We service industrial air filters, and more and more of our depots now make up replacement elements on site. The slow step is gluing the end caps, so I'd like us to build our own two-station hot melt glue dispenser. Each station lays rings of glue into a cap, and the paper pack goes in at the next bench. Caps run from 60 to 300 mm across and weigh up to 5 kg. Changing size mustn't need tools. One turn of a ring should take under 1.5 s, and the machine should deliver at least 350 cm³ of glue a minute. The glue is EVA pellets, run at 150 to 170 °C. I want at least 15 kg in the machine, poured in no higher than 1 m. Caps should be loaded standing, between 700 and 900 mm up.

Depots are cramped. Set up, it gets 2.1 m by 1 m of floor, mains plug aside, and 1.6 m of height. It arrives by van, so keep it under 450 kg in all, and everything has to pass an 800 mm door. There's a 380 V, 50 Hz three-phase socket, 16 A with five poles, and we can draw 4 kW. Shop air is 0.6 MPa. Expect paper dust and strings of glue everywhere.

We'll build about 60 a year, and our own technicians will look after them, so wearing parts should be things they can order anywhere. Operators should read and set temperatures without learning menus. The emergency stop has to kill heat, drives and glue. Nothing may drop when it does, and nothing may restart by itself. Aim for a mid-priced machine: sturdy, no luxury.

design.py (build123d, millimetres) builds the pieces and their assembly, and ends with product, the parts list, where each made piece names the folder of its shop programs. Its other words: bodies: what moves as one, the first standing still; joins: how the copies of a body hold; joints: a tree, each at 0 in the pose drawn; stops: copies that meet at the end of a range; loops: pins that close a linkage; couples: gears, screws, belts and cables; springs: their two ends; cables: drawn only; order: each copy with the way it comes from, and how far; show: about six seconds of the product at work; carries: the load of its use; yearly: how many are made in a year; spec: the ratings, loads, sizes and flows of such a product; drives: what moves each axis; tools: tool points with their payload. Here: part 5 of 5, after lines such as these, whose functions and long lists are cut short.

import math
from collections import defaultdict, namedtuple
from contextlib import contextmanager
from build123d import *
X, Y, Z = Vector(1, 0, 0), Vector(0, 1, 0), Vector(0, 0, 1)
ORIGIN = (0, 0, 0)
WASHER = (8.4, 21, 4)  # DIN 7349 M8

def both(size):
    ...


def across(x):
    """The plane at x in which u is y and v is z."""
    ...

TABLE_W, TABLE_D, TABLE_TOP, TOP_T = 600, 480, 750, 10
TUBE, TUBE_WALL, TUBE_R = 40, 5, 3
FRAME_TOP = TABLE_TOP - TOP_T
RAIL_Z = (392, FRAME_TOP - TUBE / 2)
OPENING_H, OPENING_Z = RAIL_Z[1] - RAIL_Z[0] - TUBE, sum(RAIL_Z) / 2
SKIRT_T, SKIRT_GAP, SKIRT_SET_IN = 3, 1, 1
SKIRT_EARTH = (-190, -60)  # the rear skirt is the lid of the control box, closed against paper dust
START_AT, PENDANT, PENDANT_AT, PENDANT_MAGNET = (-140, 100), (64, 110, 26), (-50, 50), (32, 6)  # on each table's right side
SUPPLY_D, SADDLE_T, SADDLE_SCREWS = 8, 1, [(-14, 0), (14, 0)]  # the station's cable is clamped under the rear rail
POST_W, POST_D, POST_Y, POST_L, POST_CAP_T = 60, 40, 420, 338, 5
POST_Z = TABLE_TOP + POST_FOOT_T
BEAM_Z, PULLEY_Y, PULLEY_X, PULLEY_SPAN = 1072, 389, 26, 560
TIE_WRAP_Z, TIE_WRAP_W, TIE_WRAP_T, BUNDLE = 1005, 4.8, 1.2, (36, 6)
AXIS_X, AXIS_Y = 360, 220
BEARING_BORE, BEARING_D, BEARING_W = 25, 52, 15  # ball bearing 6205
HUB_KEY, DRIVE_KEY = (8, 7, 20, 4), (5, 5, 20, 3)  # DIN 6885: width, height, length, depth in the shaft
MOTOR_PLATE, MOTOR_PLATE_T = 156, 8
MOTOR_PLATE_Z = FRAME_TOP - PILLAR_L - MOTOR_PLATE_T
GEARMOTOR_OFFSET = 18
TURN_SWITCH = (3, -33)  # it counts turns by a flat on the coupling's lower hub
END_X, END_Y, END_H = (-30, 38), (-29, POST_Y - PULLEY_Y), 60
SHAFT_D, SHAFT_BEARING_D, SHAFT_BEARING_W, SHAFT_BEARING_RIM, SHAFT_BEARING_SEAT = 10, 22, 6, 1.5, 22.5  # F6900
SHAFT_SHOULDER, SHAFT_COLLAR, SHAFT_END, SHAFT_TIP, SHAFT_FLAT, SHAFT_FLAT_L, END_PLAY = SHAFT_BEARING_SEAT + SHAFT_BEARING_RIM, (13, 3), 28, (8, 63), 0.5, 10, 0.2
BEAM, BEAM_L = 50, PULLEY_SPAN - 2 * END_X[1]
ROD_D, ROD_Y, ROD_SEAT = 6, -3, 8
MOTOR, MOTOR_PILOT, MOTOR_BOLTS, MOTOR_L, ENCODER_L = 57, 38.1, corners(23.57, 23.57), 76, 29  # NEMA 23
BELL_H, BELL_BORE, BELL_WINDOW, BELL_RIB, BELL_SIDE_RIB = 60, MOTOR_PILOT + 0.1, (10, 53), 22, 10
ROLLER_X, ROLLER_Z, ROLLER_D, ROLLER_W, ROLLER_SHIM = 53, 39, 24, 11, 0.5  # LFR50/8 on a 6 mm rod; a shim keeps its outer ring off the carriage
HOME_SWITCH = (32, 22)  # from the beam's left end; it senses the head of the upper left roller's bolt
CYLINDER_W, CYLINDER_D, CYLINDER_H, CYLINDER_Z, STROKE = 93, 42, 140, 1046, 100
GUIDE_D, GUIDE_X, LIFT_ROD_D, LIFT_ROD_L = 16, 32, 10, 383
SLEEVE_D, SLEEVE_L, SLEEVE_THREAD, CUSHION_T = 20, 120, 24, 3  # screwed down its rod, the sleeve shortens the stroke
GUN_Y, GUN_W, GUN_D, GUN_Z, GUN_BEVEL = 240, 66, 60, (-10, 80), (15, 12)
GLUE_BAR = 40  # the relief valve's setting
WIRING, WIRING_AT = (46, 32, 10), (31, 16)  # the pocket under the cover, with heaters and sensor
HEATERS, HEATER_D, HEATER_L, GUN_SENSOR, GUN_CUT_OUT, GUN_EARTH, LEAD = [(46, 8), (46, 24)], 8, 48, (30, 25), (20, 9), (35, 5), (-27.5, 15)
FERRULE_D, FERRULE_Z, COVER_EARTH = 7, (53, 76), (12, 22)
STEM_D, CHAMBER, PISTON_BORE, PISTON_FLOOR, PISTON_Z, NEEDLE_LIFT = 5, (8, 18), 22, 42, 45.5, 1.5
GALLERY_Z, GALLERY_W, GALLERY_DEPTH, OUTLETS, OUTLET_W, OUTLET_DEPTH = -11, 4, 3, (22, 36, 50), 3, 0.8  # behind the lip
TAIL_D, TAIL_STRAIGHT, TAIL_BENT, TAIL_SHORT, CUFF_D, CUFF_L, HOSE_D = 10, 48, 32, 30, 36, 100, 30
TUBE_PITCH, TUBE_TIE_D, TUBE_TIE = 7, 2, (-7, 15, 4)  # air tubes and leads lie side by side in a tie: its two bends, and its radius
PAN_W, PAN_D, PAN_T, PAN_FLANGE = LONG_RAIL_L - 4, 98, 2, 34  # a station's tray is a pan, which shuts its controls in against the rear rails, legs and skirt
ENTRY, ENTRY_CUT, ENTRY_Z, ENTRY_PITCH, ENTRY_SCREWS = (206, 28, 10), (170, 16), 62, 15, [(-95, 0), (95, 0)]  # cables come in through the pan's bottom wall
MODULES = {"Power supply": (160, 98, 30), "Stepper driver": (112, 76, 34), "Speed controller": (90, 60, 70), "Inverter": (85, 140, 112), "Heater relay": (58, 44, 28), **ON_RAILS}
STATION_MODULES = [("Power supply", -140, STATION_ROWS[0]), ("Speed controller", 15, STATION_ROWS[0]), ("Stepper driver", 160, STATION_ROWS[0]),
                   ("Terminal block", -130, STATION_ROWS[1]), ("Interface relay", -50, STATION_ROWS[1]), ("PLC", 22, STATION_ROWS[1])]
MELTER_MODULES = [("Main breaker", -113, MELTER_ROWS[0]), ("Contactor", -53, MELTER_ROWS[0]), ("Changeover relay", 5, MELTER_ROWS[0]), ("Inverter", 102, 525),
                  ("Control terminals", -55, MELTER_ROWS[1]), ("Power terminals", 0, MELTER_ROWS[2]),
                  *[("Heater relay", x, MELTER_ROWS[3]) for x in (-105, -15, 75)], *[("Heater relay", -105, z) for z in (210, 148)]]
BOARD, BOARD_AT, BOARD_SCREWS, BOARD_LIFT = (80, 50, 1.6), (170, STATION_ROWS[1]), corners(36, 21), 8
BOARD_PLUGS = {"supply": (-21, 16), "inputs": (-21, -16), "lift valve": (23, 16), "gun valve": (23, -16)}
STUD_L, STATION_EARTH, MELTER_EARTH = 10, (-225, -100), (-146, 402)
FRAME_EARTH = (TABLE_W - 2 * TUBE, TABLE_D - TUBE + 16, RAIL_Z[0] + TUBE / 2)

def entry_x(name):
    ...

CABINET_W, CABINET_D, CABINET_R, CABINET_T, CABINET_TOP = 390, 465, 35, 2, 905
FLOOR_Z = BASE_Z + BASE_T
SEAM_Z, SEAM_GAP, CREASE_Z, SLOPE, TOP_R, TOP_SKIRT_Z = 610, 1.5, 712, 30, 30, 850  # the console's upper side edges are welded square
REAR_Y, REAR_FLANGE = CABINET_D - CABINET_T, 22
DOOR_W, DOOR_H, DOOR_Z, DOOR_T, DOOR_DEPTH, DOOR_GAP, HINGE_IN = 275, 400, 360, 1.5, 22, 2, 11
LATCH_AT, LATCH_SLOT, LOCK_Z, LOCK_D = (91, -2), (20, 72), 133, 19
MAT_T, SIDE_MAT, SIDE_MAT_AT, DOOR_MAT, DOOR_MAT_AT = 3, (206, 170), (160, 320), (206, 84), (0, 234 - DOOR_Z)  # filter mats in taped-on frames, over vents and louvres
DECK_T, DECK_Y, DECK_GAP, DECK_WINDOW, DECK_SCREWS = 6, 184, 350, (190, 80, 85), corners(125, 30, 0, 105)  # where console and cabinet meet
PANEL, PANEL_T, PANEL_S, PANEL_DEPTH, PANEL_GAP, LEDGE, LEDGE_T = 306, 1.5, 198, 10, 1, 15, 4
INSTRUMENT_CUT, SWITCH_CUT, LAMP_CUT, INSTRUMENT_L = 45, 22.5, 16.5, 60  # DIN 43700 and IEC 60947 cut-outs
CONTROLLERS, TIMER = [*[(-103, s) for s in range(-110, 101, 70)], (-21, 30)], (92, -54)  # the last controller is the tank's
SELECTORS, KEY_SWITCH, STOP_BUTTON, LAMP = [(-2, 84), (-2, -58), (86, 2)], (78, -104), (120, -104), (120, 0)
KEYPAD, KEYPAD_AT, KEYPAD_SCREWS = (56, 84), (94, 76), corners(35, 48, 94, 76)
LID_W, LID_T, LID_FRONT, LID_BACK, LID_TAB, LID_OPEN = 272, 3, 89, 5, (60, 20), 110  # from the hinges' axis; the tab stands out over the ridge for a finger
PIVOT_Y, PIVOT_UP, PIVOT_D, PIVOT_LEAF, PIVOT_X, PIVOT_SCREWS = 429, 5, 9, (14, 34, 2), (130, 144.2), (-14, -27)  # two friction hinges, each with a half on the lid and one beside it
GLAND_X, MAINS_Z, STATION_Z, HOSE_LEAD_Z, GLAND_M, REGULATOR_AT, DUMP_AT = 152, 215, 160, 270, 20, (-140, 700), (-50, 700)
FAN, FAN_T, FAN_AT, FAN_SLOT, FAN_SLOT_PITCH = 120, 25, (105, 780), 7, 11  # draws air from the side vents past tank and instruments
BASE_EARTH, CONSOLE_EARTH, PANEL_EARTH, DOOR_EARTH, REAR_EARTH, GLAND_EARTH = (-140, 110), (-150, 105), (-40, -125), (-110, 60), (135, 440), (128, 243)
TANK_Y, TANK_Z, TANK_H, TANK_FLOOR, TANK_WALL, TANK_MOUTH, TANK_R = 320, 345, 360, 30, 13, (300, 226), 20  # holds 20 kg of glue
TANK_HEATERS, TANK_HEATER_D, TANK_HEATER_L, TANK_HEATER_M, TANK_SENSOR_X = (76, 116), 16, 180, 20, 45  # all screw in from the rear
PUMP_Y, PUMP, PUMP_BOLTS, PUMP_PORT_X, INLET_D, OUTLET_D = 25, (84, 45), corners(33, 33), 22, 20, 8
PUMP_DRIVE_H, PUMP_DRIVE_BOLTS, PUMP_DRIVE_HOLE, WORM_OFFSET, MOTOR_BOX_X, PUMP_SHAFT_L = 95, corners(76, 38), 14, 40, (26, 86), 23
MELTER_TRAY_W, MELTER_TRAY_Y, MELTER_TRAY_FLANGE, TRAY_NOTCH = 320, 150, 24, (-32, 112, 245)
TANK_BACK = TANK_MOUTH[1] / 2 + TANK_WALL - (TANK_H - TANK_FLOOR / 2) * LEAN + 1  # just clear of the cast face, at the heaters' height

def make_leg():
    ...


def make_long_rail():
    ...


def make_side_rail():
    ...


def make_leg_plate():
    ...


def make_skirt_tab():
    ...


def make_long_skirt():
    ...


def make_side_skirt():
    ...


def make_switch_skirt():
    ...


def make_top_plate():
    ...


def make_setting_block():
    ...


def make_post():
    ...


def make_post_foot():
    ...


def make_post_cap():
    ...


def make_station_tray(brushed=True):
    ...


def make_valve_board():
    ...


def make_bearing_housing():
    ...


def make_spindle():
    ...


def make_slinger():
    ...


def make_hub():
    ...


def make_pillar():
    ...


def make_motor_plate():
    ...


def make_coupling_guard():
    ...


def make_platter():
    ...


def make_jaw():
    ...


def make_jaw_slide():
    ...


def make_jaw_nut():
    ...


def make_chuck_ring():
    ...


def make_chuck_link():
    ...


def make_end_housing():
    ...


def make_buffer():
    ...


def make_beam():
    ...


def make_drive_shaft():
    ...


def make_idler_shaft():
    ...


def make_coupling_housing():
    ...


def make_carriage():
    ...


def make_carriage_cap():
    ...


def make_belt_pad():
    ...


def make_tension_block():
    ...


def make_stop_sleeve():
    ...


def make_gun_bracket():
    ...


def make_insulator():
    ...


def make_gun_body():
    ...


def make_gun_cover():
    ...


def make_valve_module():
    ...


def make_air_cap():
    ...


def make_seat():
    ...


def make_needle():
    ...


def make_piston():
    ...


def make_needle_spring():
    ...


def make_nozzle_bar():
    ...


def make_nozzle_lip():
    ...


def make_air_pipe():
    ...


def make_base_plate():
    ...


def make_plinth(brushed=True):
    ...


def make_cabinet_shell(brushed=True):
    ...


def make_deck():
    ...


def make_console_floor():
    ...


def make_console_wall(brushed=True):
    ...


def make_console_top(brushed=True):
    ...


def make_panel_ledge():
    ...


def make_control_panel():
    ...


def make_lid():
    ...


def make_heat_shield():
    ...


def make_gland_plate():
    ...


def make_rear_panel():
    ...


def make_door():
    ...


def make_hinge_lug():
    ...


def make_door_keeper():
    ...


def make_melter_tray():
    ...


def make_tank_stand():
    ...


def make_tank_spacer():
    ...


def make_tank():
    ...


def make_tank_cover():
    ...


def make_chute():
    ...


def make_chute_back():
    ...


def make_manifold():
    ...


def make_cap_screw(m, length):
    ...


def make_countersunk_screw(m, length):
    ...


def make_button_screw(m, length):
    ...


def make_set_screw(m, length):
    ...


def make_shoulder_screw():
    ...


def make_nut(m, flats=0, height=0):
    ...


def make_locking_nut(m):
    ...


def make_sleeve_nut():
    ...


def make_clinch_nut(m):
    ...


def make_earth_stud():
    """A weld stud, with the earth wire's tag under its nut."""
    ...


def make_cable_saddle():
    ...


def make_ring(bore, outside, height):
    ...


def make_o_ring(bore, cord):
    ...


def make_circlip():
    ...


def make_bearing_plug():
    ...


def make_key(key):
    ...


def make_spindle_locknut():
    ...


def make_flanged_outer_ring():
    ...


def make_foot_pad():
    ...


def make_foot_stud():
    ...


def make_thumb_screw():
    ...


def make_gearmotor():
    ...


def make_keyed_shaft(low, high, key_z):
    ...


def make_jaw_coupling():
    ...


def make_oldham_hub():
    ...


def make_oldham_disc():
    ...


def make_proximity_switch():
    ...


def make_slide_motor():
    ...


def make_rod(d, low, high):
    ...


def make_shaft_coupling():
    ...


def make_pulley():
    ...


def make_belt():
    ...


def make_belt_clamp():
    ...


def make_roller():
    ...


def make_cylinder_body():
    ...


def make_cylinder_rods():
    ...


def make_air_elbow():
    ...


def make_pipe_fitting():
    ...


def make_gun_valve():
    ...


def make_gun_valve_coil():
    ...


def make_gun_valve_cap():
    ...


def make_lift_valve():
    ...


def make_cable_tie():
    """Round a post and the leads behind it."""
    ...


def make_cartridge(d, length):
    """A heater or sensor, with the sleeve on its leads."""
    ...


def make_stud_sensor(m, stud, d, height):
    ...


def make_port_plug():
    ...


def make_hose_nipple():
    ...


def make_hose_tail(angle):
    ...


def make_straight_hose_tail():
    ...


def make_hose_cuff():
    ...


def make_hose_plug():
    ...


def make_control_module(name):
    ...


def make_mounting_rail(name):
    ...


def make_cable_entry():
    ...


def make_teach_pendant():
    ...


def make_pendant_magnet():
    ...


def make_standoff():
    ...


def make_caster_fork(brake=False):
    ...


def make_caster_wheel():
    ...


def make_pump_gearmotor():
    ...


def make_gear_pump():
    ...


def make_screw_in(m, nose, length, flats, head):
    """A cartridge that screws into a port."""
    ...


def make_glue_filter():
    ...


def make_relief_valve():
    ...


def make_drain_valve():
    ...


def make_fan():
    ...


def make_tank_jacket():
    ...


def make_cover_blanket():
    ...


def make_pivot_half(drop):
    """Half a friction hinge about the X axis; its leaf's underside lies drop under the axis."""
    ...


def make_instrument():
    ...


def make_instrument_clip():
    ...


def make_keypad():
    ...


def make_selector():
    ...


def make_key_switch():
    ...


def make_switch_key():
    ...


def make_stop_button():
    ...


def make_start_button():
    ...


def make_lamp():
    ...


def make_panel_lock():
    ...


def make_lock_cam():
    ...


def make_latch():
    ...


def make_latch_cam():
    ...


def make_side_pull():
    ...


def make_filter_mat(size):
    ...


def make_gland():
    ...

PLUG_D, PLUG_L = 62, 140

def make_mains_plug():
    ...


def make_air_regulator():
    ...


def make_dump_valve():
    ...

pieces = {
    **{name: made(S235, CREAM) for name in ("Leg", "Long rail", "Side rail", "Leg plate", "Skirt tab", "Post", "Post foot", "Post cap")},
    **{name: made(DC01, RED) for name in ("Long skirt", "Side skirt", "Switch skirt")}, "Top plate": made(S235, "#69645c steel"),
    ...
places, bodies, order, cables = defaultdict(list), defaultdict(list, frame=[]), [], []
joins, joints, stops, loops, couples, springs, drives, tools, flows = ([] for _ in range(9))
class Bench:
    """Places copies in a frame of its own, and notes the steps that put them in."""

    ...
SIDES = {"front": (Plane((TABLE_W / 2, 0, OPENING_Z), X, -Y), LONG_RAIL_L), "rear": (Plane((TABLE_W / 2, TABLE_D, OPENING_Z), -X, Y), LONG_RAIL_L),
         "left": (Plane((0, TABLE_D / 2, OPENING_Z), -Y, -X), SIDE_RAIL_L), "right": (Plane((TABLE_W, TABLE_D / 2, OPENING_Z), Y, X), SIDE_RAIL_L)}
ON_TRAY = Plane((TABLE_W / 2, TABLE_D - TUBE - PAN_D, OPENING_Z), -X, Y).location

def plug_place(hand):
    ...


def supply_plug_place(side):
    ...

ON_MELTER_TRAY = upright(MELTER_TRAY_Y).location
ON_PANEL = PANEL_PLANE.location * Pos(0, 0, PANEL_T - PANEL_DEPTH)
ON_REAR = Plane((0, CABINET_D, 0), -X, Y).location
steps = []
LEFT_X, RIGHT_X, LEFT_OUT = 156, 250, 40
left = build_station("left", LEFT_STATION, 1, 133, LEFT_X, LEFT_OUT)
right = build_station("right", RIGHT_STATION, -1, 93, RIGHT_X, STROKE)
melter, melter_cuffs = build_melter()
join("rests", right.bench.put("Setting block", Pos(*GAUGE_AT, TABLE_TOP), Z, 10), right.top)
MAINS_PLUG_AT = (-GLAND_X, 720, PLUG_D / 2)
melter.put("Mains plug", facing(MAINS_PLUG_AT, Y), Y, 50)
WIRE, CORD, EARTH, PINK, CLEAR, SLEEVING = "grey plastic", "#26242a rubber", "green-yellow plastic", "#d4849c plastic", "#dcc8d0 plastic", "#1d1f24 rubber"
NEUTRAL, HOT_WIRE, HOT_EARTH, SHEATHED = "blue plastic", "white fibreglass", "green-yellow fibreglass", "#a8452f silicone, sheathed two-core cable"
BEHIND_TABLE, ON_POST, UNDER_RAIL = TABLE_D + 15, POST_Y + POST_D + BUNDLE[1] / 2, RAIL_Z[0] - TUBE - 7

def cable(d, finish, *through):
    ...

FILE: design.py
def laid(d, spots):
    """Points of a cable that is tied to the frame: straight runs, bent round each corner at four diameters."""
    spots, world = [Vector(spot) for spot in spots], Bench(Location(), [])
    ways = [(b - a).normalized() for a, b in zip(spots, spots[1:])]
    through = [world.via(spots[0], ways[0])]
    for spot, before, after in zip(spots[1:], ways, ways[1:]):
        back = 3.8 * d * math.tan(math.radians(before.get_angle(after)) / 2)
        through += [world.via(spot - before * back, before), world.via(spot + after * back, after)] if back > 0.5 else []
    return through + [world.via(spots[-1], ways[-1])]


def lay(d, finish, *runs):
    cable(d, finish, *laid(d, [spot for run in runs for spot in run]))

def along(bench, *spots):
    return [bench.point(spot) for spot in spots]


def hanging(bench, *spots):
    return [bench.via(spot) for spot in spots]


def terminal(tray, module, offset, height):
    """From the wiring's height over a tray down into a module's terminal."""
    name, x, y = module
    return along(tray, *[(x + offset, y - MODULES[name][1] / 2 + 2, z) for z in (height, MODULES[name][2] - 8)])


def jumper(d, tray, height, start, end):
    lay(d, WIRE, terminal(tray, *start, height)[::-1], terminal(tray, *end, height))


def wire_station(station, bundle, spread, feeds, lane, hank):
    """bundle: where the tubes arch from the lift valve toward the head, side by side along spread, with slack for the whole slide. feeds: each one's way on from there.
    lane: where the slide motor's cables go down behind the table; hank: the loop that one of them hangs in."""
    bench, hand = station.bench, station.hand
    tray, (supply, speed, driver, block_, relay, plc) = bench.at(ON_TRAY), STATION_MODULES
    entry_y, inside = TABLE_D - TUBE - PAN_D + ENTRY_Z, 26 - OPENING_H / 2

    def plug(name, height):
        return along(tray.at(Pos(*BOARD_AT, 0)), (*BOARD_PLUGS[name], height), (*BOARD_PLUGS[name], BOARD_LIFT + BOARD[2]))

    def enter(name, y, z=UNDER_RAIL, over=0):
        """Along under the table from y, and up through the cable entry; over: the height at which it then passes the lower row."""
        x = entry_x(name)
        return along(bench, (TABLE_W / 2 - x, y, z), (TABLE_W / 2 - x, entry_y, z)) + along(tray, (x, inside, ENTRY_Z), *[(x, inside + 34, over)] * (over > 0))

    def down(x, z, name, over=0):
        """Down behind the table, and in under the rear rail."""
        return along(bench, (x, BEHIND_TABLE, z), (x, BEHIND_TABLE, FRAME_TOP - TUBE)) + enter(name, BEHIND_TABLE, over=over)

    def tied(x, z):
        """In to the post, and through its tie."""
        return along(bench, (x, BEHIND_TABLE + 5, z), (x, ON_POST, TIE_WRAP_Z + 20), (x, ON_POST, TIE_WRAP_Z - 20))

    for d, height, start, end in ((5, 72, (block_, -45), (supply, 20)), (5, 92, (block_, 55), (speed, -30)), (3, 76, (block_, 35), (relay, -4)), (3, 80, (relay, 4), (plc, -22)),
                                  (4, 84, (supply, 70), (plc, -48)), (4, 60, (supply, 45), (driver, -45)), (4, 88, (plc, 50), (driver, -30)), (4, 82, (plc, -38), (speed, 0))):
        jumper(d, tray, height, start, end)
    lay(4, WIRE, terminal(tray, supply, 58, 76)[::-1], plug("supply", 76))
    lay(4, WIRE, terminal(tray, plc, 42, 80)[::-1], plug("inputs", 80))
    lay(3, EARTH, terminal(tray, block_, -58, 60)[::-1], along(tray, (*STATION_EARTH, 60), (*STATION_EARTH, STUD_L)))
    cable(3, EARTH, tray.via((STATION_EARTH[0] + 3, STATION_EARTH[1], 2), (1, 0, 0.6)), tray.via((-205, -105, 60), Z), bench.via(Vector(FRAME_EARTH) + Z * STUD_L, -Z))
    cable(3, EARTH, tray.via((STATION_EARTH[0], STATION_EARTH[1] + 3, 2), (0, 1, 0.6)), tray.via((-235, 20, 70), (0, 0.3, 1)), tray.via((-215, -20, 105), (0.4, -1, 0)),
          tray.via((*SKIRT_EARTH, PAN_D + TUBE - SKIRT_SET_IN - SKIRT_T - STUD_L), (0.3, -0.6, 1)))  # with slack to take the skirt off
    motor = bench.at(Pos(AXIS_X + GEARMOTOR_OFFSET, AXIS_Y, MOTOR_PLATE_Z))
    lay(6, CORD, along(motor, (0, 68, -122), (0, 96, -122)), enter("turntable", AXIS_Y + 96, over=100), terminal(tray, speed, 30, 100))
    switch = bench.at(Pos(AXIS_X, AXIS_Y + TURN_SWITCH[1], MOTOR_PLATE_Z + MOTOR_PLATE_T + 7))
    lay(3, CORD, along(switch, (0, -7, 0), (0, -70, 0)), enter("turn switch", AXIS_Y + TURN_SWITCH[1] - 70), terminal(tray, plc, -12, 86))
    wall = bench.at(SIDES["right"][0].location * Pos(0, 0, -SKIRT_SET_IN))
    lay(4, CORD, along(wall, (*START_AT, -44), (*START_AT, -75), (START_AT[0], UNDER_RAIL - OPENING_Z, -75)), enter("start", 345), terminal(tray, plc, -30, 90))
    lay(5, CORD, along(wall, (PENDANT_AT[0], PENDANT_AT[1] - PENDANT[1] / 2, PENDANT[2] / 2), (PENDANT_AT[0], -215, PENDANT[2] / 2), (PENDANT_AT[0], -215, -60)), enter("pendant", 330, UNDER_RAIL - 10), terminal(tray, plc, -43, 96))

    for k, (name, z) in enumerate((("slide motor", MOTOR_L - 14), ("encoder", MOTOR_L + 14))):
        socket = bench.at(Pos(PULLEY_X, PULLEY_Y + MOTOR / 2 + 7, BEAM_Z + END_H / 2 + BELL_H + z))
        loop = [bench.via(*point) for point in hank] if k == 0 else []
        cable(5, CORD, socket.via(ORIGIN, Y), socket.via((lane - 23, 40 + 6 * k, -40), (-0.15, 0.1, -1)), *loop, *laid(5, down(lane + 8 * k, 820, name, 96) + terminal(tray, driver, 10 - 20 * k, 96)))
    switch = bench.at(Pos(PULLEY_X + END_X[1] + HOME_SWITCH[0], 0, BEAM_Z + BEAM / 2 + 7))
    lay(3, CORD, along(switch, (0, PULLEY_Y + HOME_SWITCH[1] + 7, 0), (0, BEHIND_TABLE, 0)), down(lane + 16, 1050, "home switch"), terminal(tray, plc, 23, 86))

    post, valve_z = TABLE_W / 2 + hand * (TABLE_W - POST_W) / 2, POST_Z + POST_L + POST_CAP_T + 12
    behind = post + 14
    lay(4, CORD, along(bench, (behind, POST_Y + 35, valve_z)), tied(behind, valve_z), down(behind, 800, "lift valve", 106), plug("lift valve", 106))
    ends_ = [*station.elbows, station.gun_valve.at(Pos(0, 0, 26))]
    for k, (elbow, feed) in enumerate(zip(ends_, feeds)):
        aside = spread * TUBE_PITCH * (k - 1)
        cable(6, CLEAR if k else PINK, station.lift_valve.via((-43, hand * (10 * k - 10), 12), -X), *[bench.via(Vector(spot) + aside, way) for spot, way in bundle],
              *[bench.via(spot, None, station.cylinder.body) for spot in feed], elbow.via((22, 0, 11), -X))
    leads = ((station.cylinder.via((hand * CYLINDER_W / 2, 0, CYLINDER_H - 12), X * hand), [bench.via(Vector(spot) + Y * 7, None, station.cylinder.body) for spot in feeds[0][:hand > 0]], ("reeds", 0), terminal(tray, plc, 0, 86)),
             (station.gun_valve.via((45, 0, -12), X), [bench.via(Vector(spot) - Z * 6, None, station.cylinder.body) for spot in feeds[2][::-1]], ("gun valve", 112), plug("gun valve", 112)))
    for k, (start, free, way_in, end) in enumerate(leads, 1):
        arch_ = [bench.via(Vector(spot) + spread * (8 + 4 * k), -Vector(way)) for spot, way in bundle[::-1]]
        cable(3, CLEAR, start, *free, *arch_, *laid(3, along(bench, (post - 55 * hand, BEHIND_TABLE - 20, valve_z)) + tied(post - 5 - 5 * k, valve_z - 20) + down(post - 5 - 5 * k, 800, *way_in) + end))
    for spot, way in bundle[-2:]:
        way, (near, far, r) = Vector(way).normalized(), TUBE_TIE
        tie = bench.at(Plane(spot, spread - way * way.dot(spread), way).location)
        cable(TUBE_TIE_D, "black nylon tie", *[tie.via((x, s * r, 0), X * -s) for x, s in ((far, 1), (near, 1), (near, -1), (far, -1), (far, 1))])
    return (along(bench, (post, BEHIND_TABLE, 800)) + tied(post, valve_z)[::-1] + along(bench, (post, POST_Y + 41, valve_z)),
            enter("supply", 560, RAIL_Z[0] - TUBE / 2 - SUPPLY_D / 2) + terminal(tray, block_, 10, 88))


def hang_hose(station, cuff, lead, with_head, with_slide, fixed):
    gun, bench = station.gun, station.bench
    plug = station.cuff.at(plug_place(station.hand))
    conduit = [gun.via((*LEAD, WIRING_AT[1] + WIRING[1] / 2), Z), gun.via((*LEAD, GUN_Z[1]), Z), *[gun.via(*point) for point in lead], plug.via(ORIGIN, Z)]
    cable(6, "stainless steel", *conduit)
    pocket, cut_out = gun.at(across(LEAD[0]).location), Vector(GUN_CUT_OUT)  # under the cover: the two heaters one above the other, behind the cut-out
    returns = [pocket.via((y - 3, z + 1, -3)) for y, z in HEATERS]
    for y, z in HEATERS:
        cable(1.6, HOT_WIRE, pocket.via((y - 3, z - 1, -1)), pocket.via(cut_out + (5, z / 8, -1)))
    cable(1.6, HOT_WIRE, returns[0], pocket.via((40.5, 17, -3), Y), returns[1])
    cable(1.6, HOT_WIRE, returns[0], pocket.via((28, 18, -2), -X), *conduit)
    cable(1.6, HOT_WIRE, pocket.via(cut_out + (-3, 4)), *conduit)
    cable(2.2, SHEATHED, pocket.via(Vector(GUN_SENSOR) + (-1.2, 0), -X), pocket.via((22, 25, 0), -X), *conduit)
    cable(1.6, HOT_EARTH, pocket.via((GUN_EARTH[0] - 2, GUN_EARTH[1] + 2, 1)), pocket.via((26, 16, -3), (-1, 0.6, 0)), pocket.via((COVER_EARTH[0] + 2, COVER_EARTH[1], -4), -X))
    cable(1.6, HOT_EARTH, pocket.via((*GUN_EARTH, 1), Y), pocket.via((26, 20, 0), (-1, 0.4, 0)), *conduit)
    cable(6, SLEEVING, plug.via((0, 0, 84), Z), plug.via((-18, 0, 150), (-0.2, 0, 1)))
    cable(HOSE_D, SLEEVING, station.cuff.via((0, 0, CUFF_L), Z), *[bench.via(*point, gun.body) for point in with_head], *[bench.via(*point, station.cylinder.body) for point in with_slide],
          *[bench.via(*point) for point in fixed], cuff.via((0, 0, CUFF_L), -Z))


def wire_melter(station_feeds):
    tray, panel = melter.at(ON_MELTER_TRAY), melter.at(ON_PANEL)
    breaker, contactor, changeover, inverter, controls, heat, *relays = MELTER_MODULES
    free = {controls: iter(range(-80, 81, 8)), heat: iter([-128, -114, *range(-86, 50, 12), 114, 128])}

    def into(block_, height):
        return terminal(tray, block_, next(free[block_]), height)

    def forward(side, z):
        """From a gland, past the tank stand and round the tray's edge."""
        return along(melter, (side * GLAND_X, 300, z), (side * 177, 200, z), (side * 177, 45, z))

    outside, rear = CABINET_D + 75, melter.at(ON_REAR)
    lay(11, CORD, along(melter, MAINS_PLUG_AT, (-GLAND_X, 600, PLUG_D / 2), (-GLAND_X, outside, MAINS_Z)), forward(-1, MAINS_Z), terminal(tray, breaker, -15, 112))
    for core, block_, offset in ((EARTH, controls, -76), (NEUTRAL, heat, -121)):  # the cord's two cores that pass the breaker
        lay(3, core, terminal(tray, breaker, -15, 82)[:1], terminal(tray, block_, offset, 82))
    jumper(6, tray, 108, (breaker, 15), (contactor, 4))
    lay(4, WIRE, terminal(tray, breaker, 0, 90)[::-1], into(controls, 90))
    lay(3, EARTH, into(controls, 70)[::-1], along(tray, (*MELTER_EARTH, 70), (*MELTER_EARTH, STUD_L)))
    lay(6, WIRE, terminal(tray, contactor, 16, 108)[::-1], into(heat, 108))
    lay(10, WIRE, into(controls, 92)[::-1], into(heat, 92))  # the loom for sensors, relays, selectors and the instruments' supply
    lay(4, WIRE, terminal(tray, contactor, -12, 100)[::-1], into(controls, 100))  # its coil and holding contact
    lay(4, WIRE, terminal(tray, changeover, 0, 90)[::-1], into(controls, 90))
    for relay, d, height in zip(relays, (4, 4, 4, 4, 7), (70, 74, 78, 82, 88)):  # the last is the tank's, with load cores of 1.5 mm2
        lay(d, WIRE, terminal(tray, relay, 0, height)[::-1], into(heat, height))
    ledge = tray.at(Pos(inverter[1], inverter[2] - MODULES["Inverter"][1] / 2 + 8, MODULES["Inverter"][2] - 4))
    lay(6, WIRE, along(ledge, (-30, 0, 0), (-30, -46, 0)), terminal(tray, heat, inverter[1] - 30, 90))
    box = melter.at(Pos(MOTOR_BOX_X[1] - 16, TANK_Y + PUMP_Y - 160, FLOOR_Z + 129))
    lay(6, CORD, along(ledge, (-15, 0, 0), (-15, -120, 0)), along(box, (0, -143, 0), ORIGIN))
    lay(4, WIRE, along(ledge, (30, 0, 0), (30, -41, 0)), terminal(tray, controls, 80, 70))  # the inverter's run input
    lay(6, CORD, along(rear, (DUMP_AT[0], DUMP_AT[1] + 40, 38), (DUMP_AT[0], DUMP_AT[1] + 40, 72), (-185, 330, 72), (-GLAND_X, MAINS_Z, 72)), forward(1, MAINS_Z), terminal(tray, heat, 100, 105))

    devices = [*[((x + INSTRUMENT_CUT / 2, s, 4 - INSTRUMENT_L),) for x, s in CONTROLLERS], ((TIMER[0] - INSTRUMENT_CUT / 2, TIMER[1], 4 - INSTRUMENT_L),),
               *[((*spot, -44), (*spot, -60)) for spot in (LAMP, KEY_SWITCH, STOP_BUTTON, *SELECTORS[::-1])]]

    def from_panel(start, lane, z):
        """Along under the panel, and down through the deck's window to z."""
        return along(panel, *start, (lane, start[0][1], start[-1][2]), (lane, -135, -60)) + along(melter, (lane, 54, 630), (lane, 54, z))

    for start, lane in zip(devices, [*range(-64, -51, 4), *range(18, 47, 4)]):
        lay(4, WIRE, from_panel(start, lane, 490), into(controls, MELTER_TRAY_Y - 54))
    lay(4, WIRE, from_panel(((*KEYPAD_AT, -18), (*KEYPAD_AT, -60)), 50, 435), along(ledge, (15, -28, 0), (15, 0, 0)))

    floor, behind_tank = TANK_Z + TANK_FLOOR / 2, TANK_Y + TANK_BACK + 11.5

    def round_tank(side, x, y, lane, front):
        """From behind the tank, along the cabinet's side to the tray; lanes lie one over the other."""
        return along(melter, *[(*spot, floor + 18 + 6 * lane) for spot in ((x, y), (side * 185, y), (side * 185, front))])

    earth = along(tray, (MELTER_EARTH[0] - 3, MELTER_EARTH[1], 2))
    lay(3, HOT_EARTH, along(melter, (0, TANK_Y + TANK_BACK + 2, floor + 3.5), (0, behind_tank, floor + 18)), round_tank(-1, 0, behind_tank, 3, 125), earth)
    lay(3, EARTH, along(melter, (-REAR_EARTH[0], REAR_Y - 4, REAR_EARTH[1])), round_tank(-1, -REAR_EARTH[0], REAR_Y - 6, 4, 140), earth)
    lay(3, EARTH, along(melter, (*BASE_EARTH, FLOOR_Z + STUD_L), (*BASE_EARTH, 200), (-168, 135, 260), (-168, 135, 380)), earth)
    lay(3, EARTH, along(rear, (*GLAND_EARTH, -CABINET_T - STUD_L), (*GLAND_EARTH, -35)), along(melter, (-186, 400, GLAND_EARTH[1]), (-186, 135, GLAND_EARTH[1]), (-176, 135, 380)), earth)
    for stud in (along(melter, (*CONSOLE_EARTH, SEAM_Z + DECK_T + STUD_L), (*CONSOLE_EARTH, 650), (-85, 55, 650)), along(panel, (*PANEL_EARTH, -PANEL_T - STUD_L), (*PANEL_EARTH, -45)) + along(melter, (-80, 55, 670))):
        lay(3, EARTH, stud, along(melter, (-85, 55, 590), (-160, 55, 550), (-160, 110, 440)), earth)
    cable(3, EARTH, melter.via((DOOR_EARTH[0], DOOR_T + STUD_L, DOOR_Z + DOOR_EARTH[1]), Y, "door"), melter.via((-150, 60, 380), (-0.3, 1, 0)), tray.via((*MELTER_EARTH, STUD_L), -Z))
    lay(4, CORD, along(melter, (-FAN_AT[0] - 45, REAR_Y - 5, FAN_AT[1] - FAN / 2)), round_tank(-1, -FAN_AT[0] - 45, REAR_Y - 5, 6, 78), into(controls, 72))

    for k in (0, 1):  # the cut-out's two leads
        x = 6 * k - 3 - TANK_SENSOR_X
        lay(2.5, HOT_WIRE, along(melter, (x, behind_tank, floor + 6.5)), round_tank(-1, x, behind_tank, 1.9 + 0.5 * k, 75 - 4 * k), into(controls, 75 + 4 * k))
    for side, cuff, feed in zip((-1, 1), melter_cuffs, station_feeds):
        for k, x in enumerate(TANK_HEATERS[::-1]):  # two-core leads
            lay(4, HOT_WIRE, along(melter, (side * x, behind_tank, floor)), round_tank(side, side * x, behind_tank, k, 72 - 5 * k), into(heat, 78 + 5 * k))
        plug = cuff.at(supply_plug_place(side))
        cable(6, SLEEVING, plug.via((0, 0, 84), Z), cuff.via((0, side * (CUFF_D / 2 - 1), 38), (0, -side, -0.9)))
        cable(7, CORD, plug.via(ORIGIN, -Z), melter.via((side * 118, 648, 300), (side, 0, -0.8)), *laid(7, along(melter, (side * GLAND_X, 595, HOSE_LEAD_Z)) + forward(side, HOSE_LEAD_Z) + into(heat, 105)))
        lay(SUPPLY_D, CORD, terminal(tray, heat, -100 if side < 0 else 58, 105)[::-1], forward(side, STATION_Z)[::-1], along(melter, (side * GLAND_X, outside + 20, STATION_Z)), feed)
    lay(4, HOT_WIRE, along(melter, (TANK_SENSOR_X, behind_tank, floor)), round_tank(1, TANK_SENSOR_X, behind_tank, 2, 77), terminal(tray, heat, 86, 73))


LEFT_HANK = [((-3, 470, 1113), (-0.25, 0, -1)), ((-30, 470, 1000), (-0.3, 0, -1)), ((-50, 462, 930), (-0.1, 0, -1)), ((-52, 482, 908), Y), ((-52, 502, 930), (-0.1, 0, 1)), ((-56, 500, 990), (0.1, -0.1, 1)), ((-22, 494, 1012), (1, 0, -0.3))]
RIGHT_HANK = [((32, 480, 1010), (-0.5, 0, -1)), ((-14, 480, 940), -Z), ((28, 486, 876), (0.7, 0.1, -1))]
left_air, left_power = wire_station(left, [((462, 425, 1150), (-1, -0.3, 0.6)), ((398, 395, 1166), (-1, -0.8, -0.1))], Y,
                                    [[(307, 290, 1141), (255, 284, 1137)], [(305, 292, 1134), (245, 285, 1108)], [(300, 275, 1140), (240, 245, 1125)]], 20, LEFT_HANK)
right_air, right_power = wire_station(right, [((170, 462, 1136), (1, 0.6, 0.25)), ((250, 492, 1160), (1, -0.7, 0.35)), ((236, 428, 1186), (-0.7, -0.75, 0.15)), ((196, 378, 1196), (-0.3, -1, 0))], Z,
                                      [[(188, 300, 1180), (235, 262, 1174), (295, 232, 1158), (329, 254, 1143)], [(186, 315, 1165), (205, 282, 1120)], [(180, 300, 1165), (172, 255, 1100)]], 55, RIGHT_HANK)
hang_hose(left, melter_cuffs[0], [((-8, 21, 112), (1, 0.1, 0.8)), ((22, 22, 124), (1, 0, -0.1)), ((55, 26, 102), (1, 0.1, -0.7)), ((82, 31, 96), (1, 0.1, 0.4))],
          [((385, 280, 1094), (0.68, 0.2, 0.7))], [((445, 322, 1140), (0.7, 0.58, 0.42))],
          [((515, 395, 1160), (0.65, 0.75, 0)), ((572, 470, 1148), (0.5, 0.7, -0.4)), ((615, 540, 1030), -Z), ((630, 560, 740), (0, 0.25, -1)), ((700, 690, 500), (0.55, 0.45, -0.7)), ((850, 700, 365), (0.8, -0.5, -0.35))])
hang_hose(right, melter_cuffs[1], [((-48, 24, 102), (-1, 0.6, 0)), ((-105, 58, 80), (-1, 0.3, -0.1))],
          [], [((-35, 300, 972), None)], [((-98, 400, 979), (-0.25, 1, -0.1)), ((-112, 540, 944), (0, 1, -0.4)), ((-112, 675, 842), (0, 0.8, -1)), ((-160, 770, 550), (-0.2, 0.05, -1)), ((-202, 680, 360), (-0.15, -0.85, -0.5))])
regulator, dump = (melter.at(ON_REAR * Pos(*spot, 24)) for spot in (REGULATOR_AT, DUMP_AT))
cable(6, PINK, regulator.via((46, 0, 0), X), dump.via((-30, 0, 0), X))
cable(6, PINK, dump.via((40, 0, 0), X), *hanging(left.bench, (885, 495, 770), (803, 505, 798), (723, 505, 781), (663, 505, 745)), left.bench.via((610, 505, 728), -X), *laid(6, left_air))
cable(6, PINK, dump.via((30, 0, 18), Z), dump.via((-15, -25, 70), -X), right.bench.via((-15, 505, 700), (1, 0, 0.2)), *laid(6, right_air))
wire_melter([left_power, right_power])
order += steps


def copies(name, piece):
    return [place * piece for place in places[name]]


if __name__ == "__main__":
    assembly = Compound(children=[
        *copies("Leg", make_leg()),  # Leg
        *copies("Long rail", make_long_rail()),  # Long rail
        *copies("Side rail", make_side_rail()),  # Side rail
        *copies("Leg plate", make_leg_plate()),  # Leg plate
        *copies("Skirt tab", make_skirt_tab()),  # Skirt tab
        *copies("Post", make_post()),  # Post
        *copies("Post foot", make_post_foot()),  # Post foot
        *copies("Post cap", make_post_cap()),  # Post cap
        *copies("Long skirt", make_long_skirt()),  # Long skirt
        *copies("Side skirt", make_side_skirt()),  # Side skirt
        *copies("Switch skirt", make_switch_skirt()),  # Switch skirt
        *copies("Top plate", make_top_plate()),  # Top plate
        *copies("Station tray", make_station_tray()),  # Station tray
        *copies("Valve board", make_valve_board()),  # Valve board
        *copies("Setting block", make_setting_block()),  # Setting block
        *copies("Bearing housing", make_bearing_housing()),  # Bearing housing
        *copies("Hub", make_hub()),  # Hub
        *copies("Pillar", make_pillar()),  # Pillar
        *copies("Spindle", make_spindle()),  # Spindle
        *copies("Slinger", make_slinger()),  # Slinger
        *copies("Motor plate", make_motor_plate()),  # Motor plate
        *copies("Coupling guard", make_coupling_guard()),  # Coupling guard
        *copies("Platter", make_platter()),  # Platter
        *copies("Jaw", make_jaw()),  # Jaw
        *copies("Jaw slide", make_jaw_slide()),  # Jaw slide
        *copies("Jaw nut", make_jaw_nut()),  # Jaw nut
        *copies("Chuck ring", make_chuck_ring()),  # Chuck ring
        *copies("Chuck link", make_chuck_link()),  # Chuck link
        *copies("End housing", make_end_housing()),  # End housing
        *copies("Buffer", make_buffer()),  # Buffer
        *copies("Beam", make_beam()),  # Beam
        *copies("Drive shaft", make_drive_shaft()),  # Drive shaft
        *copies("Idler shaft", make_idler_shaft()),  # Idler shaft
        *copies("Coupling housing", make_coupling_housing()),  # Coupling housing
        *copies("Carriage", make_carriage()),  # Carriage
        *copies("Carriage cap", make_carriage_cap()),  # Carriage cap
        *copies("Belt pad", make_belt_pad()),  # Belt pad
        *copies("Tension block", make_tension_block()),  # Tension block
        *copies("Stop sleeve", make_stop_sleeve()),  # Stop sleeve
        *copies("Gun bracket", make_gun_bracket()),  # Gun bracket
        *copies("Insulator", make_insulator()),  # Insulator
        *copies("Gun body", make_gun_body()),  # Gun body
        *copies("Gun cover", make_gun_cover()),  # Gun cover
        *copies("Valve module", make_valve_module()),  # Valve module
        *copies("Air cap", make_air_cap()),  # Air cap
        *copies("Needle", make_needle()),  # Needle
        *copies("Piston", make_piston()),  # Piston
        *copies("Seat", make_seat()),  # Seat
        *copies("Needle spring", make_needle_spring()),  # Needle spring
        *copies("Nozzle bar", make_nozzle_bar()),  # Nozzle bar
        *copies("Nozzle lip", make_nozzle_lip()),  # Nozzle lip
        *copies("Air pipe", make_air_pipe()),  # Air pipe
        *copies("Cabinet shell", make_cabinet_shell()),  # Cabinet shell
        *copies("Console wall", make_console_wall()),  # Console wall
        *copies("Console top", make_console_top()),  # Console top
        *copies("Heat shield", make_heat_shield()),  # Heat shield
        *copies("Lid", make_lid()),  # Lid
        *copies("Rear panel", make_rear_panel()),  # Rear panel
        *copies("Gland plate", make_gland_plate()),  # Gland plate
        *copies("Door keeper", make_door_keeper()),  # Door keeper
        *copies("Base plate", make_base_plate()),  # Base plate
        *copies("Deck", make_deck()),  # Deck
        *copies("Console floor", make_console_floor()),  # Console floor
        *copies("Panel ledge", make_panel_ledge()),  # Panel ledge
        *copies("Hinge lug", make_hinge_lug()),  # Hinge lug
        *copies("Plinth", make_plinth()),  # Plinth
        *copies("Door", make_door()),  # Door
        *copies("Control panel", make_control_panel()),  # Control panel
        *copies("Melter tray", make_melter_tray()),  # Melter tray
        *copies("Tank stand", make_tank_stand()),  # Tank stand
        *copies("Tank spacer", make_tank_spacer()),  # Tank spacer
        *copies("Tank", make_tank()),  # Tank
        *copies("Manifold", make_manifold()),  # Manifold
        *copies("Tank cover", make_tank_cover()),  # Tank cover
        *copies("Chute", make_chute()),  # Chute
        *copies("Chute back", make_chute_back()),  # Chute back
        *copies("Foot pad", make_foot_pad()),  # Foot pad
        *copies("Foot stud", make_foot_stud()),  # Foot stud
        *copies("Foot nut", make_nut(16)),  # Foot nut
        *copies("Roller nut", make_locking_nut(8)),  # Roller nut
        *copies("Fan nut", make_locking_nut(4)),  # Fan nut
        *copies("Sleeve nut", make_sleeve_nut()),  # Sleeve nut
        *copies("Washer", make_ring(*WASHER)),  # Washer
        *copies("Roller shim", make_ring(8, 14, ROLLER_SHIM)),  # Roller shim
        *copies("Clinch nut M3", make_clinch_nut(3)),  # Clinch nut M3
        *copies("Clinch nut M4", make_clinch_nut(4)),  # Clinch nut M4
        *copies("Spindle bearing outer", make_ring(33.8, BEARING_D, BEARING_W)),  # Spindle bearing outer
        *copies("Spindle bearing inner", make_ring(BEARING_BORE, 33.6, BEARING_W)),  # Spindle bearing inner
        *copies("Spindle locknut", make_spindle_locknut()),  # Spindle locknut
        *copies("Hub key", make_key(HUB_KEY)),  # Hub key
        *copies("Drive key", make_key(DRIVE_KEY)),  # Drive key
        *copies("Gearmotor", make_gearmotor()),  # Gearmotor
        *copies("Gearmotor shaft", make_keyed_shaft(-25, 38, 25)),  # Gearmotor shaft
        *copies("Jaw coupling", make_jaw_coupling()),  # Jaw coupling
        *copies("Oldham hub", make_oldham_hub()),  # Oldham hub
        *copies("Oldham disc", make_oldham_disc()),  # Oldham disc
        *copies("Proximity switch", make_proximity_switch()),  # Proximity switch
        *copies("Shoulder screw", make_shoulder_screw()),  # Shoulder screw
        *copies("Thumb screw", make_thumb_screw()),  # Thumb screw
        *copies("Pulley bearing outer", make_flanged_outer_ring()),  # Pulley bearing outer
        *copies("Pulley bearing inner", make_ring(SHAFT_D, 13.8, SHAFT_BEARING_W)),  # Pulley bearing inner
        *copies("Pulley", make_pulley()),  # Pulley
        *copies("Shaft clip", make_circlip()),  # Shaft clip
        *copies("Bearing plug", make_bearing_plug()),  # Bearing plug
        *copies("Belt", make_belt()),  # Belt
        *copies("Belt clamp", make_belt_clamp()),  # Belt clamp
        *copies("Guide rod", make_rod(ROD_D, *both(BEAM_L + 2 * ROD_SEAT - 1.2))),  # Guide rod
        *copies("Roller", make_roller()),  # Roller
        *copies("Roller inner", make_ring(8, 14, ROLLER_W)),  # Roller inner
        *copies("Shaft coupling", make_shaft_coupling()),  # Shaft coupling
        *copies("Slide motor", make_slide_motor()),  # Slide motor
        *copies("Slide motor shaft", make_rod(SHAFT_TIP[0], -21, 28)),  # Slide motor shaft
        *copies("Cylinder body", make_cylinder_body()),  # Cylinder body
        *copies("Cylinder rods", make_cylinder_rods()),  # Cylinder rods
        *copies("Stop cushion", make_ring(LIFT_ROD_D + 0.2, 22, CUSHION_T)),  # Stop cushion
        *copies("Air elbow", make_air_elbow()),  # Air elbow
        *copies("Pipe fitting", make_pipe_fitting()),  # Pipe fitting
        *copies("Gun valve", make_gun_valve()),  # Gun valve
        *copies("Gun valve coil", make_gun_valve_coil()),  # Gun valve coil
        *copies("Gun valve cap", make_gun_valve_cap()),  # Gun valve cap
        *copies("Lift valve", make_lift_valve()),  # Lift valve
        *copies("Gun heater", make_cartridge(HEATER_D, HEATER_L)),  # Gun heater
        *copies("Gun sensor", make_cartridge(4, 15)),  # Gun sensor
        *copies("Gun cut-out", make_stud_sensor(4, 5, 11, 8)),  # Gun cut-out
        *copies("Port plug", make_port_plug()),  # Port plug
        *copies("Taper plug", make_set_screw(8, 8)),  # Taper plug
        *copies("Lead ferrule", make_ring(6, FERRULE_D + 0.04, FERRULE_Z[1] - FERRULE_Z[0])),  # Lead ferrule
        *copies("Hose nipple", make_hose_nipple()),  # Hose nipple
        *copies("Steep hose tail", make_hose_tail(45)),  # Steep hose tail
        *copies("Shallow hose tail", make_hose_tail(25)),  # Shallow hose tail
        *copies("Straight hose tail", make_straight_hose_tail()),  # Straight hose tail
        *copies("Hose cuff", make_hose_cuff()),  # Hose cuff
        *copies("Hose plug", make_hose_plug()),  # Hose plug
        *copies("Stem ring", make_o_ring(3, 1.2)),  # Stem ring
        *copies("Piston ring", make_o_ring(18.8, 1.8)),  # Piston ring
        *copies("Cap ring", make_o_ring(23, 1)),  # Cap ring
        *copies("Seat ring", make_o_ring(8, 1.5)),  # Seat ring
        *copies("Port ring", make_o_ring(4, 1.5)),  # Port ring
        *copies("Inlet ring", make_o_ring(20, 2)),  # Inlet ring
        *copies("Relief ring", make_o_ring(7.5, 1.5)),  # Relief ring
        *copies("Power supply", make_control_module("Power supply")),  # Power supply
        *copies("PLC", make_control_module("PLC")),  # PLC
        *copies("Stepper driver", make_control_module("Stepper driver")),  # Stepper driver
        *copies("Speed controller", make_control_module("Speed controller")),  # Speed controller
        *copies("Terminal block", make_control_module("Terminal block")),  # Terminal block
        *copies("Control terminals", make_control_module("Control terminals")),  # Control terminals
        *copies("Power terminals", make_control_module("Power terminals")),  # Power terminals
        *copies("Interface relay", make_control_module("Interface relay")),  # Interface relay
        *copies("Changeover relay", make_control_module("Changeover relay")),  # Changeover relay
        *copies("Short mounting rail", make_mounting_rail("Short mounting rail")),  # Short mounting rail
        *copies("Long mounting rail", make_mounting_rail("Long mounting rail")),  # Long mounting rail
        *copies("Cable entry", make_cable_entry()),  # Cable entry
        *copies("Start button", make_start_button()),  # Start button
        *copies("Teach pendant", make_teach_pendant()),  # Teach pendant
        *copies("Pendant magnet", make_pendant_magnet()),  # Pendant magnet
        *copies("Main breaker", make_control_module("Main breaker")),  # Main breaker
        *copies("Contactor", make_control_module("Contactor")),  # Contactor
        *copies("Inverter", make_control_module("Inverter")),  # Inverter
        *copies("Heater relay", make_control_module("Heater relay")),  # Heater relay
        *copies("Standoff", make_standoff()),  # Standoff
        *copies("Caster fork", make_caster_fork()),  # Caster fork

        *copies("Caster wheel", make_caster_wheel()),  # Caster wheel
        *copies("Braked caster fork", make_caster_fork(True)),  # Braked caster fork
        *copies("Braked caster wheel", make_caster_wheel()),  # Braked caster wheel
        *copies("Fan", make_fan()),  # Fan
        *copies("Pump gearmotor", make_pump_gearmotor()),  # Pump gearmotor
        *copies("Pump gearmotor shaft", make_keyed_shaft(PUMP_DRIVE_H - 40, PUMP_DRIVE_H + PUMP_SHAFT_L, PUMP_DRIVE_H + 12.5)),  # Pump gearmotor shaft
        *copies("Gear pump", make_gear_pump()),  # Gear pump
        *copies("Pump shaft", make_keyed_shaft(-PUMP[1] - PUMP_SHAFT_L, 25 - PUMP[1], -PUMP[1] - 12.5)),  # Pump shaft
        *copies("Tank heater", make_screw_in(TANK_HEATER_M, TANK_HEATER_D, TANK_HEATER_L, 24, 14)),  # Tank heater
        *copies("Tank sensor", make_stud_sensor(6, 10, 16, 12)),  # Tank sensor
        *copies("Tank cut-out", make_stud_sensor(6, 10, 16, 12)),  # Tank cut-out
        *copies("Glue filter", make_glue_filter()),  # Glue filter
        *copies("Relief valve", make_relief_valve()),  # Relief valve
        *copies("Drain valve", make_drain_valve()),  # Drain valve
        *copies("Tank jacket", make_tank_jacket()),  # Tank jacket
        *copies("Cover blanket", make_cover_blanket()),  # Cover blanket
        *copies("Hinge foot", make_pivot_half(PIVOT_UP)),  # Hinge foot
        *copies("Hinge leaf", make_pivot_half(PIVOT_UP - LID_T)),  # Hinge leaf
        *copies("Temperature controller", make_instrument()),  # Temperature controller
        *copies("Timer", make_instrument()),  # Timer
        *copies("Instrument clip", make_instrument_clip()),  # Instrument clip
        *copies("Keypad", make_keypad()),  # Keypad
        *copies("Selector", make_selector()),  # Selector
        *copies("Stop button", make_stop_button()),  # Stop button
        *copies("Key switch", make_key_switch()),  # Key switch
        *copies("Switch key", make_switch_key()),  # Switch key
        *copies("Ready lamp", make_lamp()),  # Ready lamp
        *copies("Switch nut", make_nut(22, 27, 5)),  # Switch nut
        *copies("Lamp nut", make_ring(16, 21, 8)),  # Lamp nut
        *copies("Panel lock", make_panel_lock()),  # Panel lock
        *copies("Lock cam", make_lock_cam()),  # Lock cam
        *copies("Lock nut", make_nut(LOCK_D, 24, 4)),  # Lock nut
        *copies("Latch", make_latch()),  # Latch
        *copies("Latch cam", make_latch_cam()),  # Latch cam
        *copies("Side pull", make_side_pull()),  # Side pull
        *copies("Side filter mat", make_filter_mat(SIDE_MAT)),  # Side filter mat
        *copies("Door filter mat", make_filter_mat(DOOR_MAT)),  # Door filter mat
        *copies("Gland", make_gland()),  # Gland
        *copies("Gland nut", make_nut(GLAND_M, 26, 5)),  # Gland nut
        *copies("Cable tie", make_cable_tie()),  # Cable tie
        *copies("Earth stud", make_earth_stud()),  # Earth stud
        *copies("Earth screw", make_cap_screw(4, 8)),  # Earth screw
        *copies("Cover earth screw", make_cap_screw(3, 4)),  # Cover earth screw
        *copies("Cable saddle", make_cable_saddle()),  # Cable saddle
        *copies("Mains plug", make_mains_plug()),  # Mains plug
        *copies("Air regulator", make_air_regulator()),  # Air regulator
        *copies("Dump valve", make_dump_valve()),  # Dump valve
        *copies("Button screw M3x5", make_button_screw(3, 5)),  # Button screw M3x5
        *copies("Button screw M3x6", make_button_screw(3, 6)),  # Button screw M3x6
        *copies("Button screw M4x6", make_button_screw(4, 6)),  # Button screw M4x6
        *copies("Button screw M4x8", make_button_screw(4, 8)),  # Button screw M4x8
        *copies("Button screw M4x10", make_button_screw(4, 10)),  # Button screw M4x10
        *copies("Button screw M4x16", make_button_screw(4, 16)),  # Button screw M4x16
        *copies("Button screw M4x35", make_button_screw(4, 35)),  # Button screw M4x35
        *copies("Button screw M5x6", make_button_screw(5, 6)),  # Button screw M5x6
        *copies("Button screw M5x8", make_button_screw(5, 8)),  # Button screw M5x8
        *copies("Button screw M5x12", make_button_screw(5, 12)),  # Button screw M5x12
        *copies("Cap screw M3x6", make_cap_screw(3, 6)),  # Cap screw M3x6
        *copies("Cap screw M3x12", make_cap_screw(3, 12)),  # Cap screw M3x12
        *copies("Cap screw M3x16", make_cap_screw(3, 16)),  # Cap screw M3x16
        *copies("Cap screw M3x20", make_cap_screw(3, 20)),  # Cap screw M3x20
        *copies("Cap screw M3x30", make_cap_screw(3, 30)),  # Cap screw M3x30
        *copies("Cap screw M4x6", make_cap_screw(4, 6)),  # Cap screw M4x6
        *copies("Cap screw M4x10", make_cap_screw(4, 10)),  # Cap screw M4x10
        *copies("Cap screw M4x16", make_cap_screw(4, 16)),  # Cap screw M4x16
        *copies("Cap screw M4x30", make_cap_screw(4, 30)),  # Cap screw M4x30
        *copies("Cap screw M4x35", make_cap_screw(4, 35)),  # Cap screw M4x35
        *copies("Cap screw M4x70", make_cap_screw(4, 70)),  # Cap screw M4x70
        *copies("Cap screw M4x75", make_cap_screw(4, 75)),  # Cap screw M4x75
        *copies("Cap screw M5x12", make_cap_screw(5, 12)),  # Cap screw M5x12
        *copies("Cap screw M5x45", make_cap_screw(5, 45)),  # Cap screw M5x45
        *copies("Cap screw M5x70", make_cap_screw(5, 70)),  # Cap screw M5x70
        *copies("Cap screw M6x16", make_cap_screw(6, 16)),  # Cap screw M6x16
        *copies("Cap screw M6x20", make_cap_screw(6, 20)),  # Cap screw M6x20
        *copies("Cap screw M6x30", make_cap_screw(6, 30)),  # Cap screw M6x30
        *copies("Cap screw M6x55", make_cap_screw(6, 55)),  # Cap screw M6x55
        *copies("Cap screw M8x20", make_cap_screw(8, 20)),  # Cap screw M8x20
        *copies("Cap screw M8x25", make_cap_screw(8, 25)),  # Cap screw M8x25
        *copies("Cap screw M8x40", make_cap_screw(8, 40)),  # Cap screw M8x40
        *copies("Cap screw M8x55", make_cap_screw(8, 55)),  # Cap screw M8x55
        *copies("Countersunk screw M3x10", make_countersunk_screw(3, 10)),  # Countersunk screw M3x10
        *copies("Countersunk screw M5x16", make_countersunk_screw(5, 16)),  # Countersunk screw M5x16
        *copies("Countersunk screw M6x16", make_countersunk_screw(6, 16)),  # Countersunk screw M6x16
        *copies("Countersunk screw M8x20", make_countersunk_screw(8, 20)),  # Countersunk screw M8x20
        *copies("Countersunk screw M8x25", make_countersunk_screw(8, 25)),  # Countersunk screw M8x25
        *copies("Set screw M4x8", make_set_screw(4, 8)),  # Set screw M4x8
        *copies("Set screw M5x12", make_set_screw(5, 12)),  # Set screw M5x12
    ])

WORK_X = AXIS_X + 70 - OUTLETS[1]  # the carriage's place for a ring of glue 140 across
product = {
    "name": "Two-station hot melt glue dispenser",
    "yearly": 60,
    "pieces": {name: piece if "bought" in piece else {"folder": name.lower().replace(" ", "_"), **piece} for name, piece in pieces.items()},
    "bodies": dict(bodies),
    "joins": joins,
    "joints": joints,
    "stops": stops,
    "loops": loops,
    "couples": couples,
    "springs": springs,
    "drives": drives,
    "tools": tools,
    # 380 V 16 A, three phases and neutral: plug, cord, main breaker, contactor, and the power terminals with a fuse for each circuit.
    #   The breaker takes the cord's three phases; its neutral core goes to the power terminals, and its earth core to the control terminals' earth, beside the wire to the tray's stud.
    #   Ahead of the contactor: the fan, 0.1 A, and the contactor's coil. The coil's circuit runs through stop button, tank cut-out, the key switch's on contact and the contactor's own
    #   holding contact, which only the key's sprung start position bridges. So the stop cuts every drive and heater, and nothing starts again until the key is turned to start.
    #   The control terminals have two fuses of 2 A: one ahead of the contactor for fan and coil, one behind it for the instruments, lamp and dump valve.
    #   Dump valve, 5 W, behind the contactor: it lets the air off before the stations' 24 V has died, so the pilot checks hold the heads where they are.
    #   Inverter 0.4 kW: pump motor, 1.1 A, by its own cable. The keypad's cable plugs into it; its run input comes from the control terminals, through the third selector and the timer's contact.
    #   Five solid-state relays, 230 V 25 A: tank 4 x 500 W, two hoses of 250 W, two guns of 2 x 170 W. Each zone has its own Pt100, controller and cut-out:
    #   the panel's five controllers serve the tank, hoses and guns. The changeover relay closes the control side of each table's two solid-state relays by turns,
    #   ten seconds each, so that only one table's hose and gun heat at a time.
    #   At 121 C the tank's controller starts the timer. When that has run, the lamp lights, the pump is freed, and a ready core to each station is live.
    #   Two selectors each switch one station: its feed, hose and gun. Each hose plugs in behind the melter, and carries its gun's heater, sensor and earth cores to the plug at its cuff.
    #   Earth: trays, table frames, rear skirts, cabinet, console, control panel, door, rear panel, gland plate, tank, guns and their covers each have a stud or screw and a wire;
    #   the mains motors and the dump valve have a core in their cable.
    # 230 V 4 A to each station, by one cable with the ready core: terminal block, power supply, speed controller, interface relay. All of these are shut in the tray.
    #   Speed controller: turntable motor, 1 A, and its tachometer.
    # 24 V 6.5 A from each station's power supply: PLC and teach pendant 0.3 A, stepper driver, valve board.
    #   Stepper driver, 6 A: slide motor, 4 A, and its encoder, by two cables behind the left post.
    #   PLC inputs: start button, ready (by the interface relay), turn switch, home switch and the cylinder's two reed switches.
    #   PLC outputs: pulse and direction, turntable run and speed, and the valve board. The pendant jogs the slide and sets radius, speed and turns; one press of start lays one ring.
    #   Valve board: lift valve and gun valve, 0.13 A each. Without power or air the spring shuts the needle, against the full pressure of the glue.
    # Air at 0.6 MPa: the shop's hose plugs onto the regulator; through the dump valve to each lift valve, and on to the cylinder's two ports and the gun valve.
    # Glue: tank, pump, filter, two hoses, needles, three outlets each; 420 cm3 a minute at most. With both needles shut it returns through the relief valve. The drain valve empties the tank.
    "cables": cables,
    "order": order,
    "show": [
        {"move": {"left slide": WORK_X - LEFT_X, "right lift": 80}, "seconds": 0.9},
        {"move": {"left lift": LEFT_OUT - STROKE, "right slide": WORK_X - RIGHT_X}, "seconds": 0.6},
        {"move": {"left needle": NEEDLE_LIFT, "right lift": 0}, "seconds": 0.5},
        {"move": {"left turntable": 360, "pump": 420, "right needle": NEEDLE_LIFT}, "seconds": 1.3, "steady": True},
        {"move": {"left needle": 0, "left lift": LEFT_OUT, "right turntable": 360, "pump": 840}, "seconds": 1.3, "steady": True},
        {"move": {"right needle": 0, "right lift": 80, "left slide": 0}, "seconds": 0.7},
        {"move": {"right slide": 0, "left lift": 0}, "seconds": 0.5},
        {"move": {"right lift": 0}, "seconds": 0.5},
    ],
    "carries": [{"on": [f"Platter-{k}"], "newtons": 50} for k in (1, 2)],
    "spec": {"grams": 380000, "volts": 380, "watts": 4000, "flows": flows,
             "loads": [{"in": name, "bar": GLUE_BAR} for name in ("Manifold-1", "Gun body-1", "Valve module-1")],
             "hot": {f"{heater}-{k}": 170 for heater in ("Gun heater", "Tank heater") for k in range(1, 5)}},
}
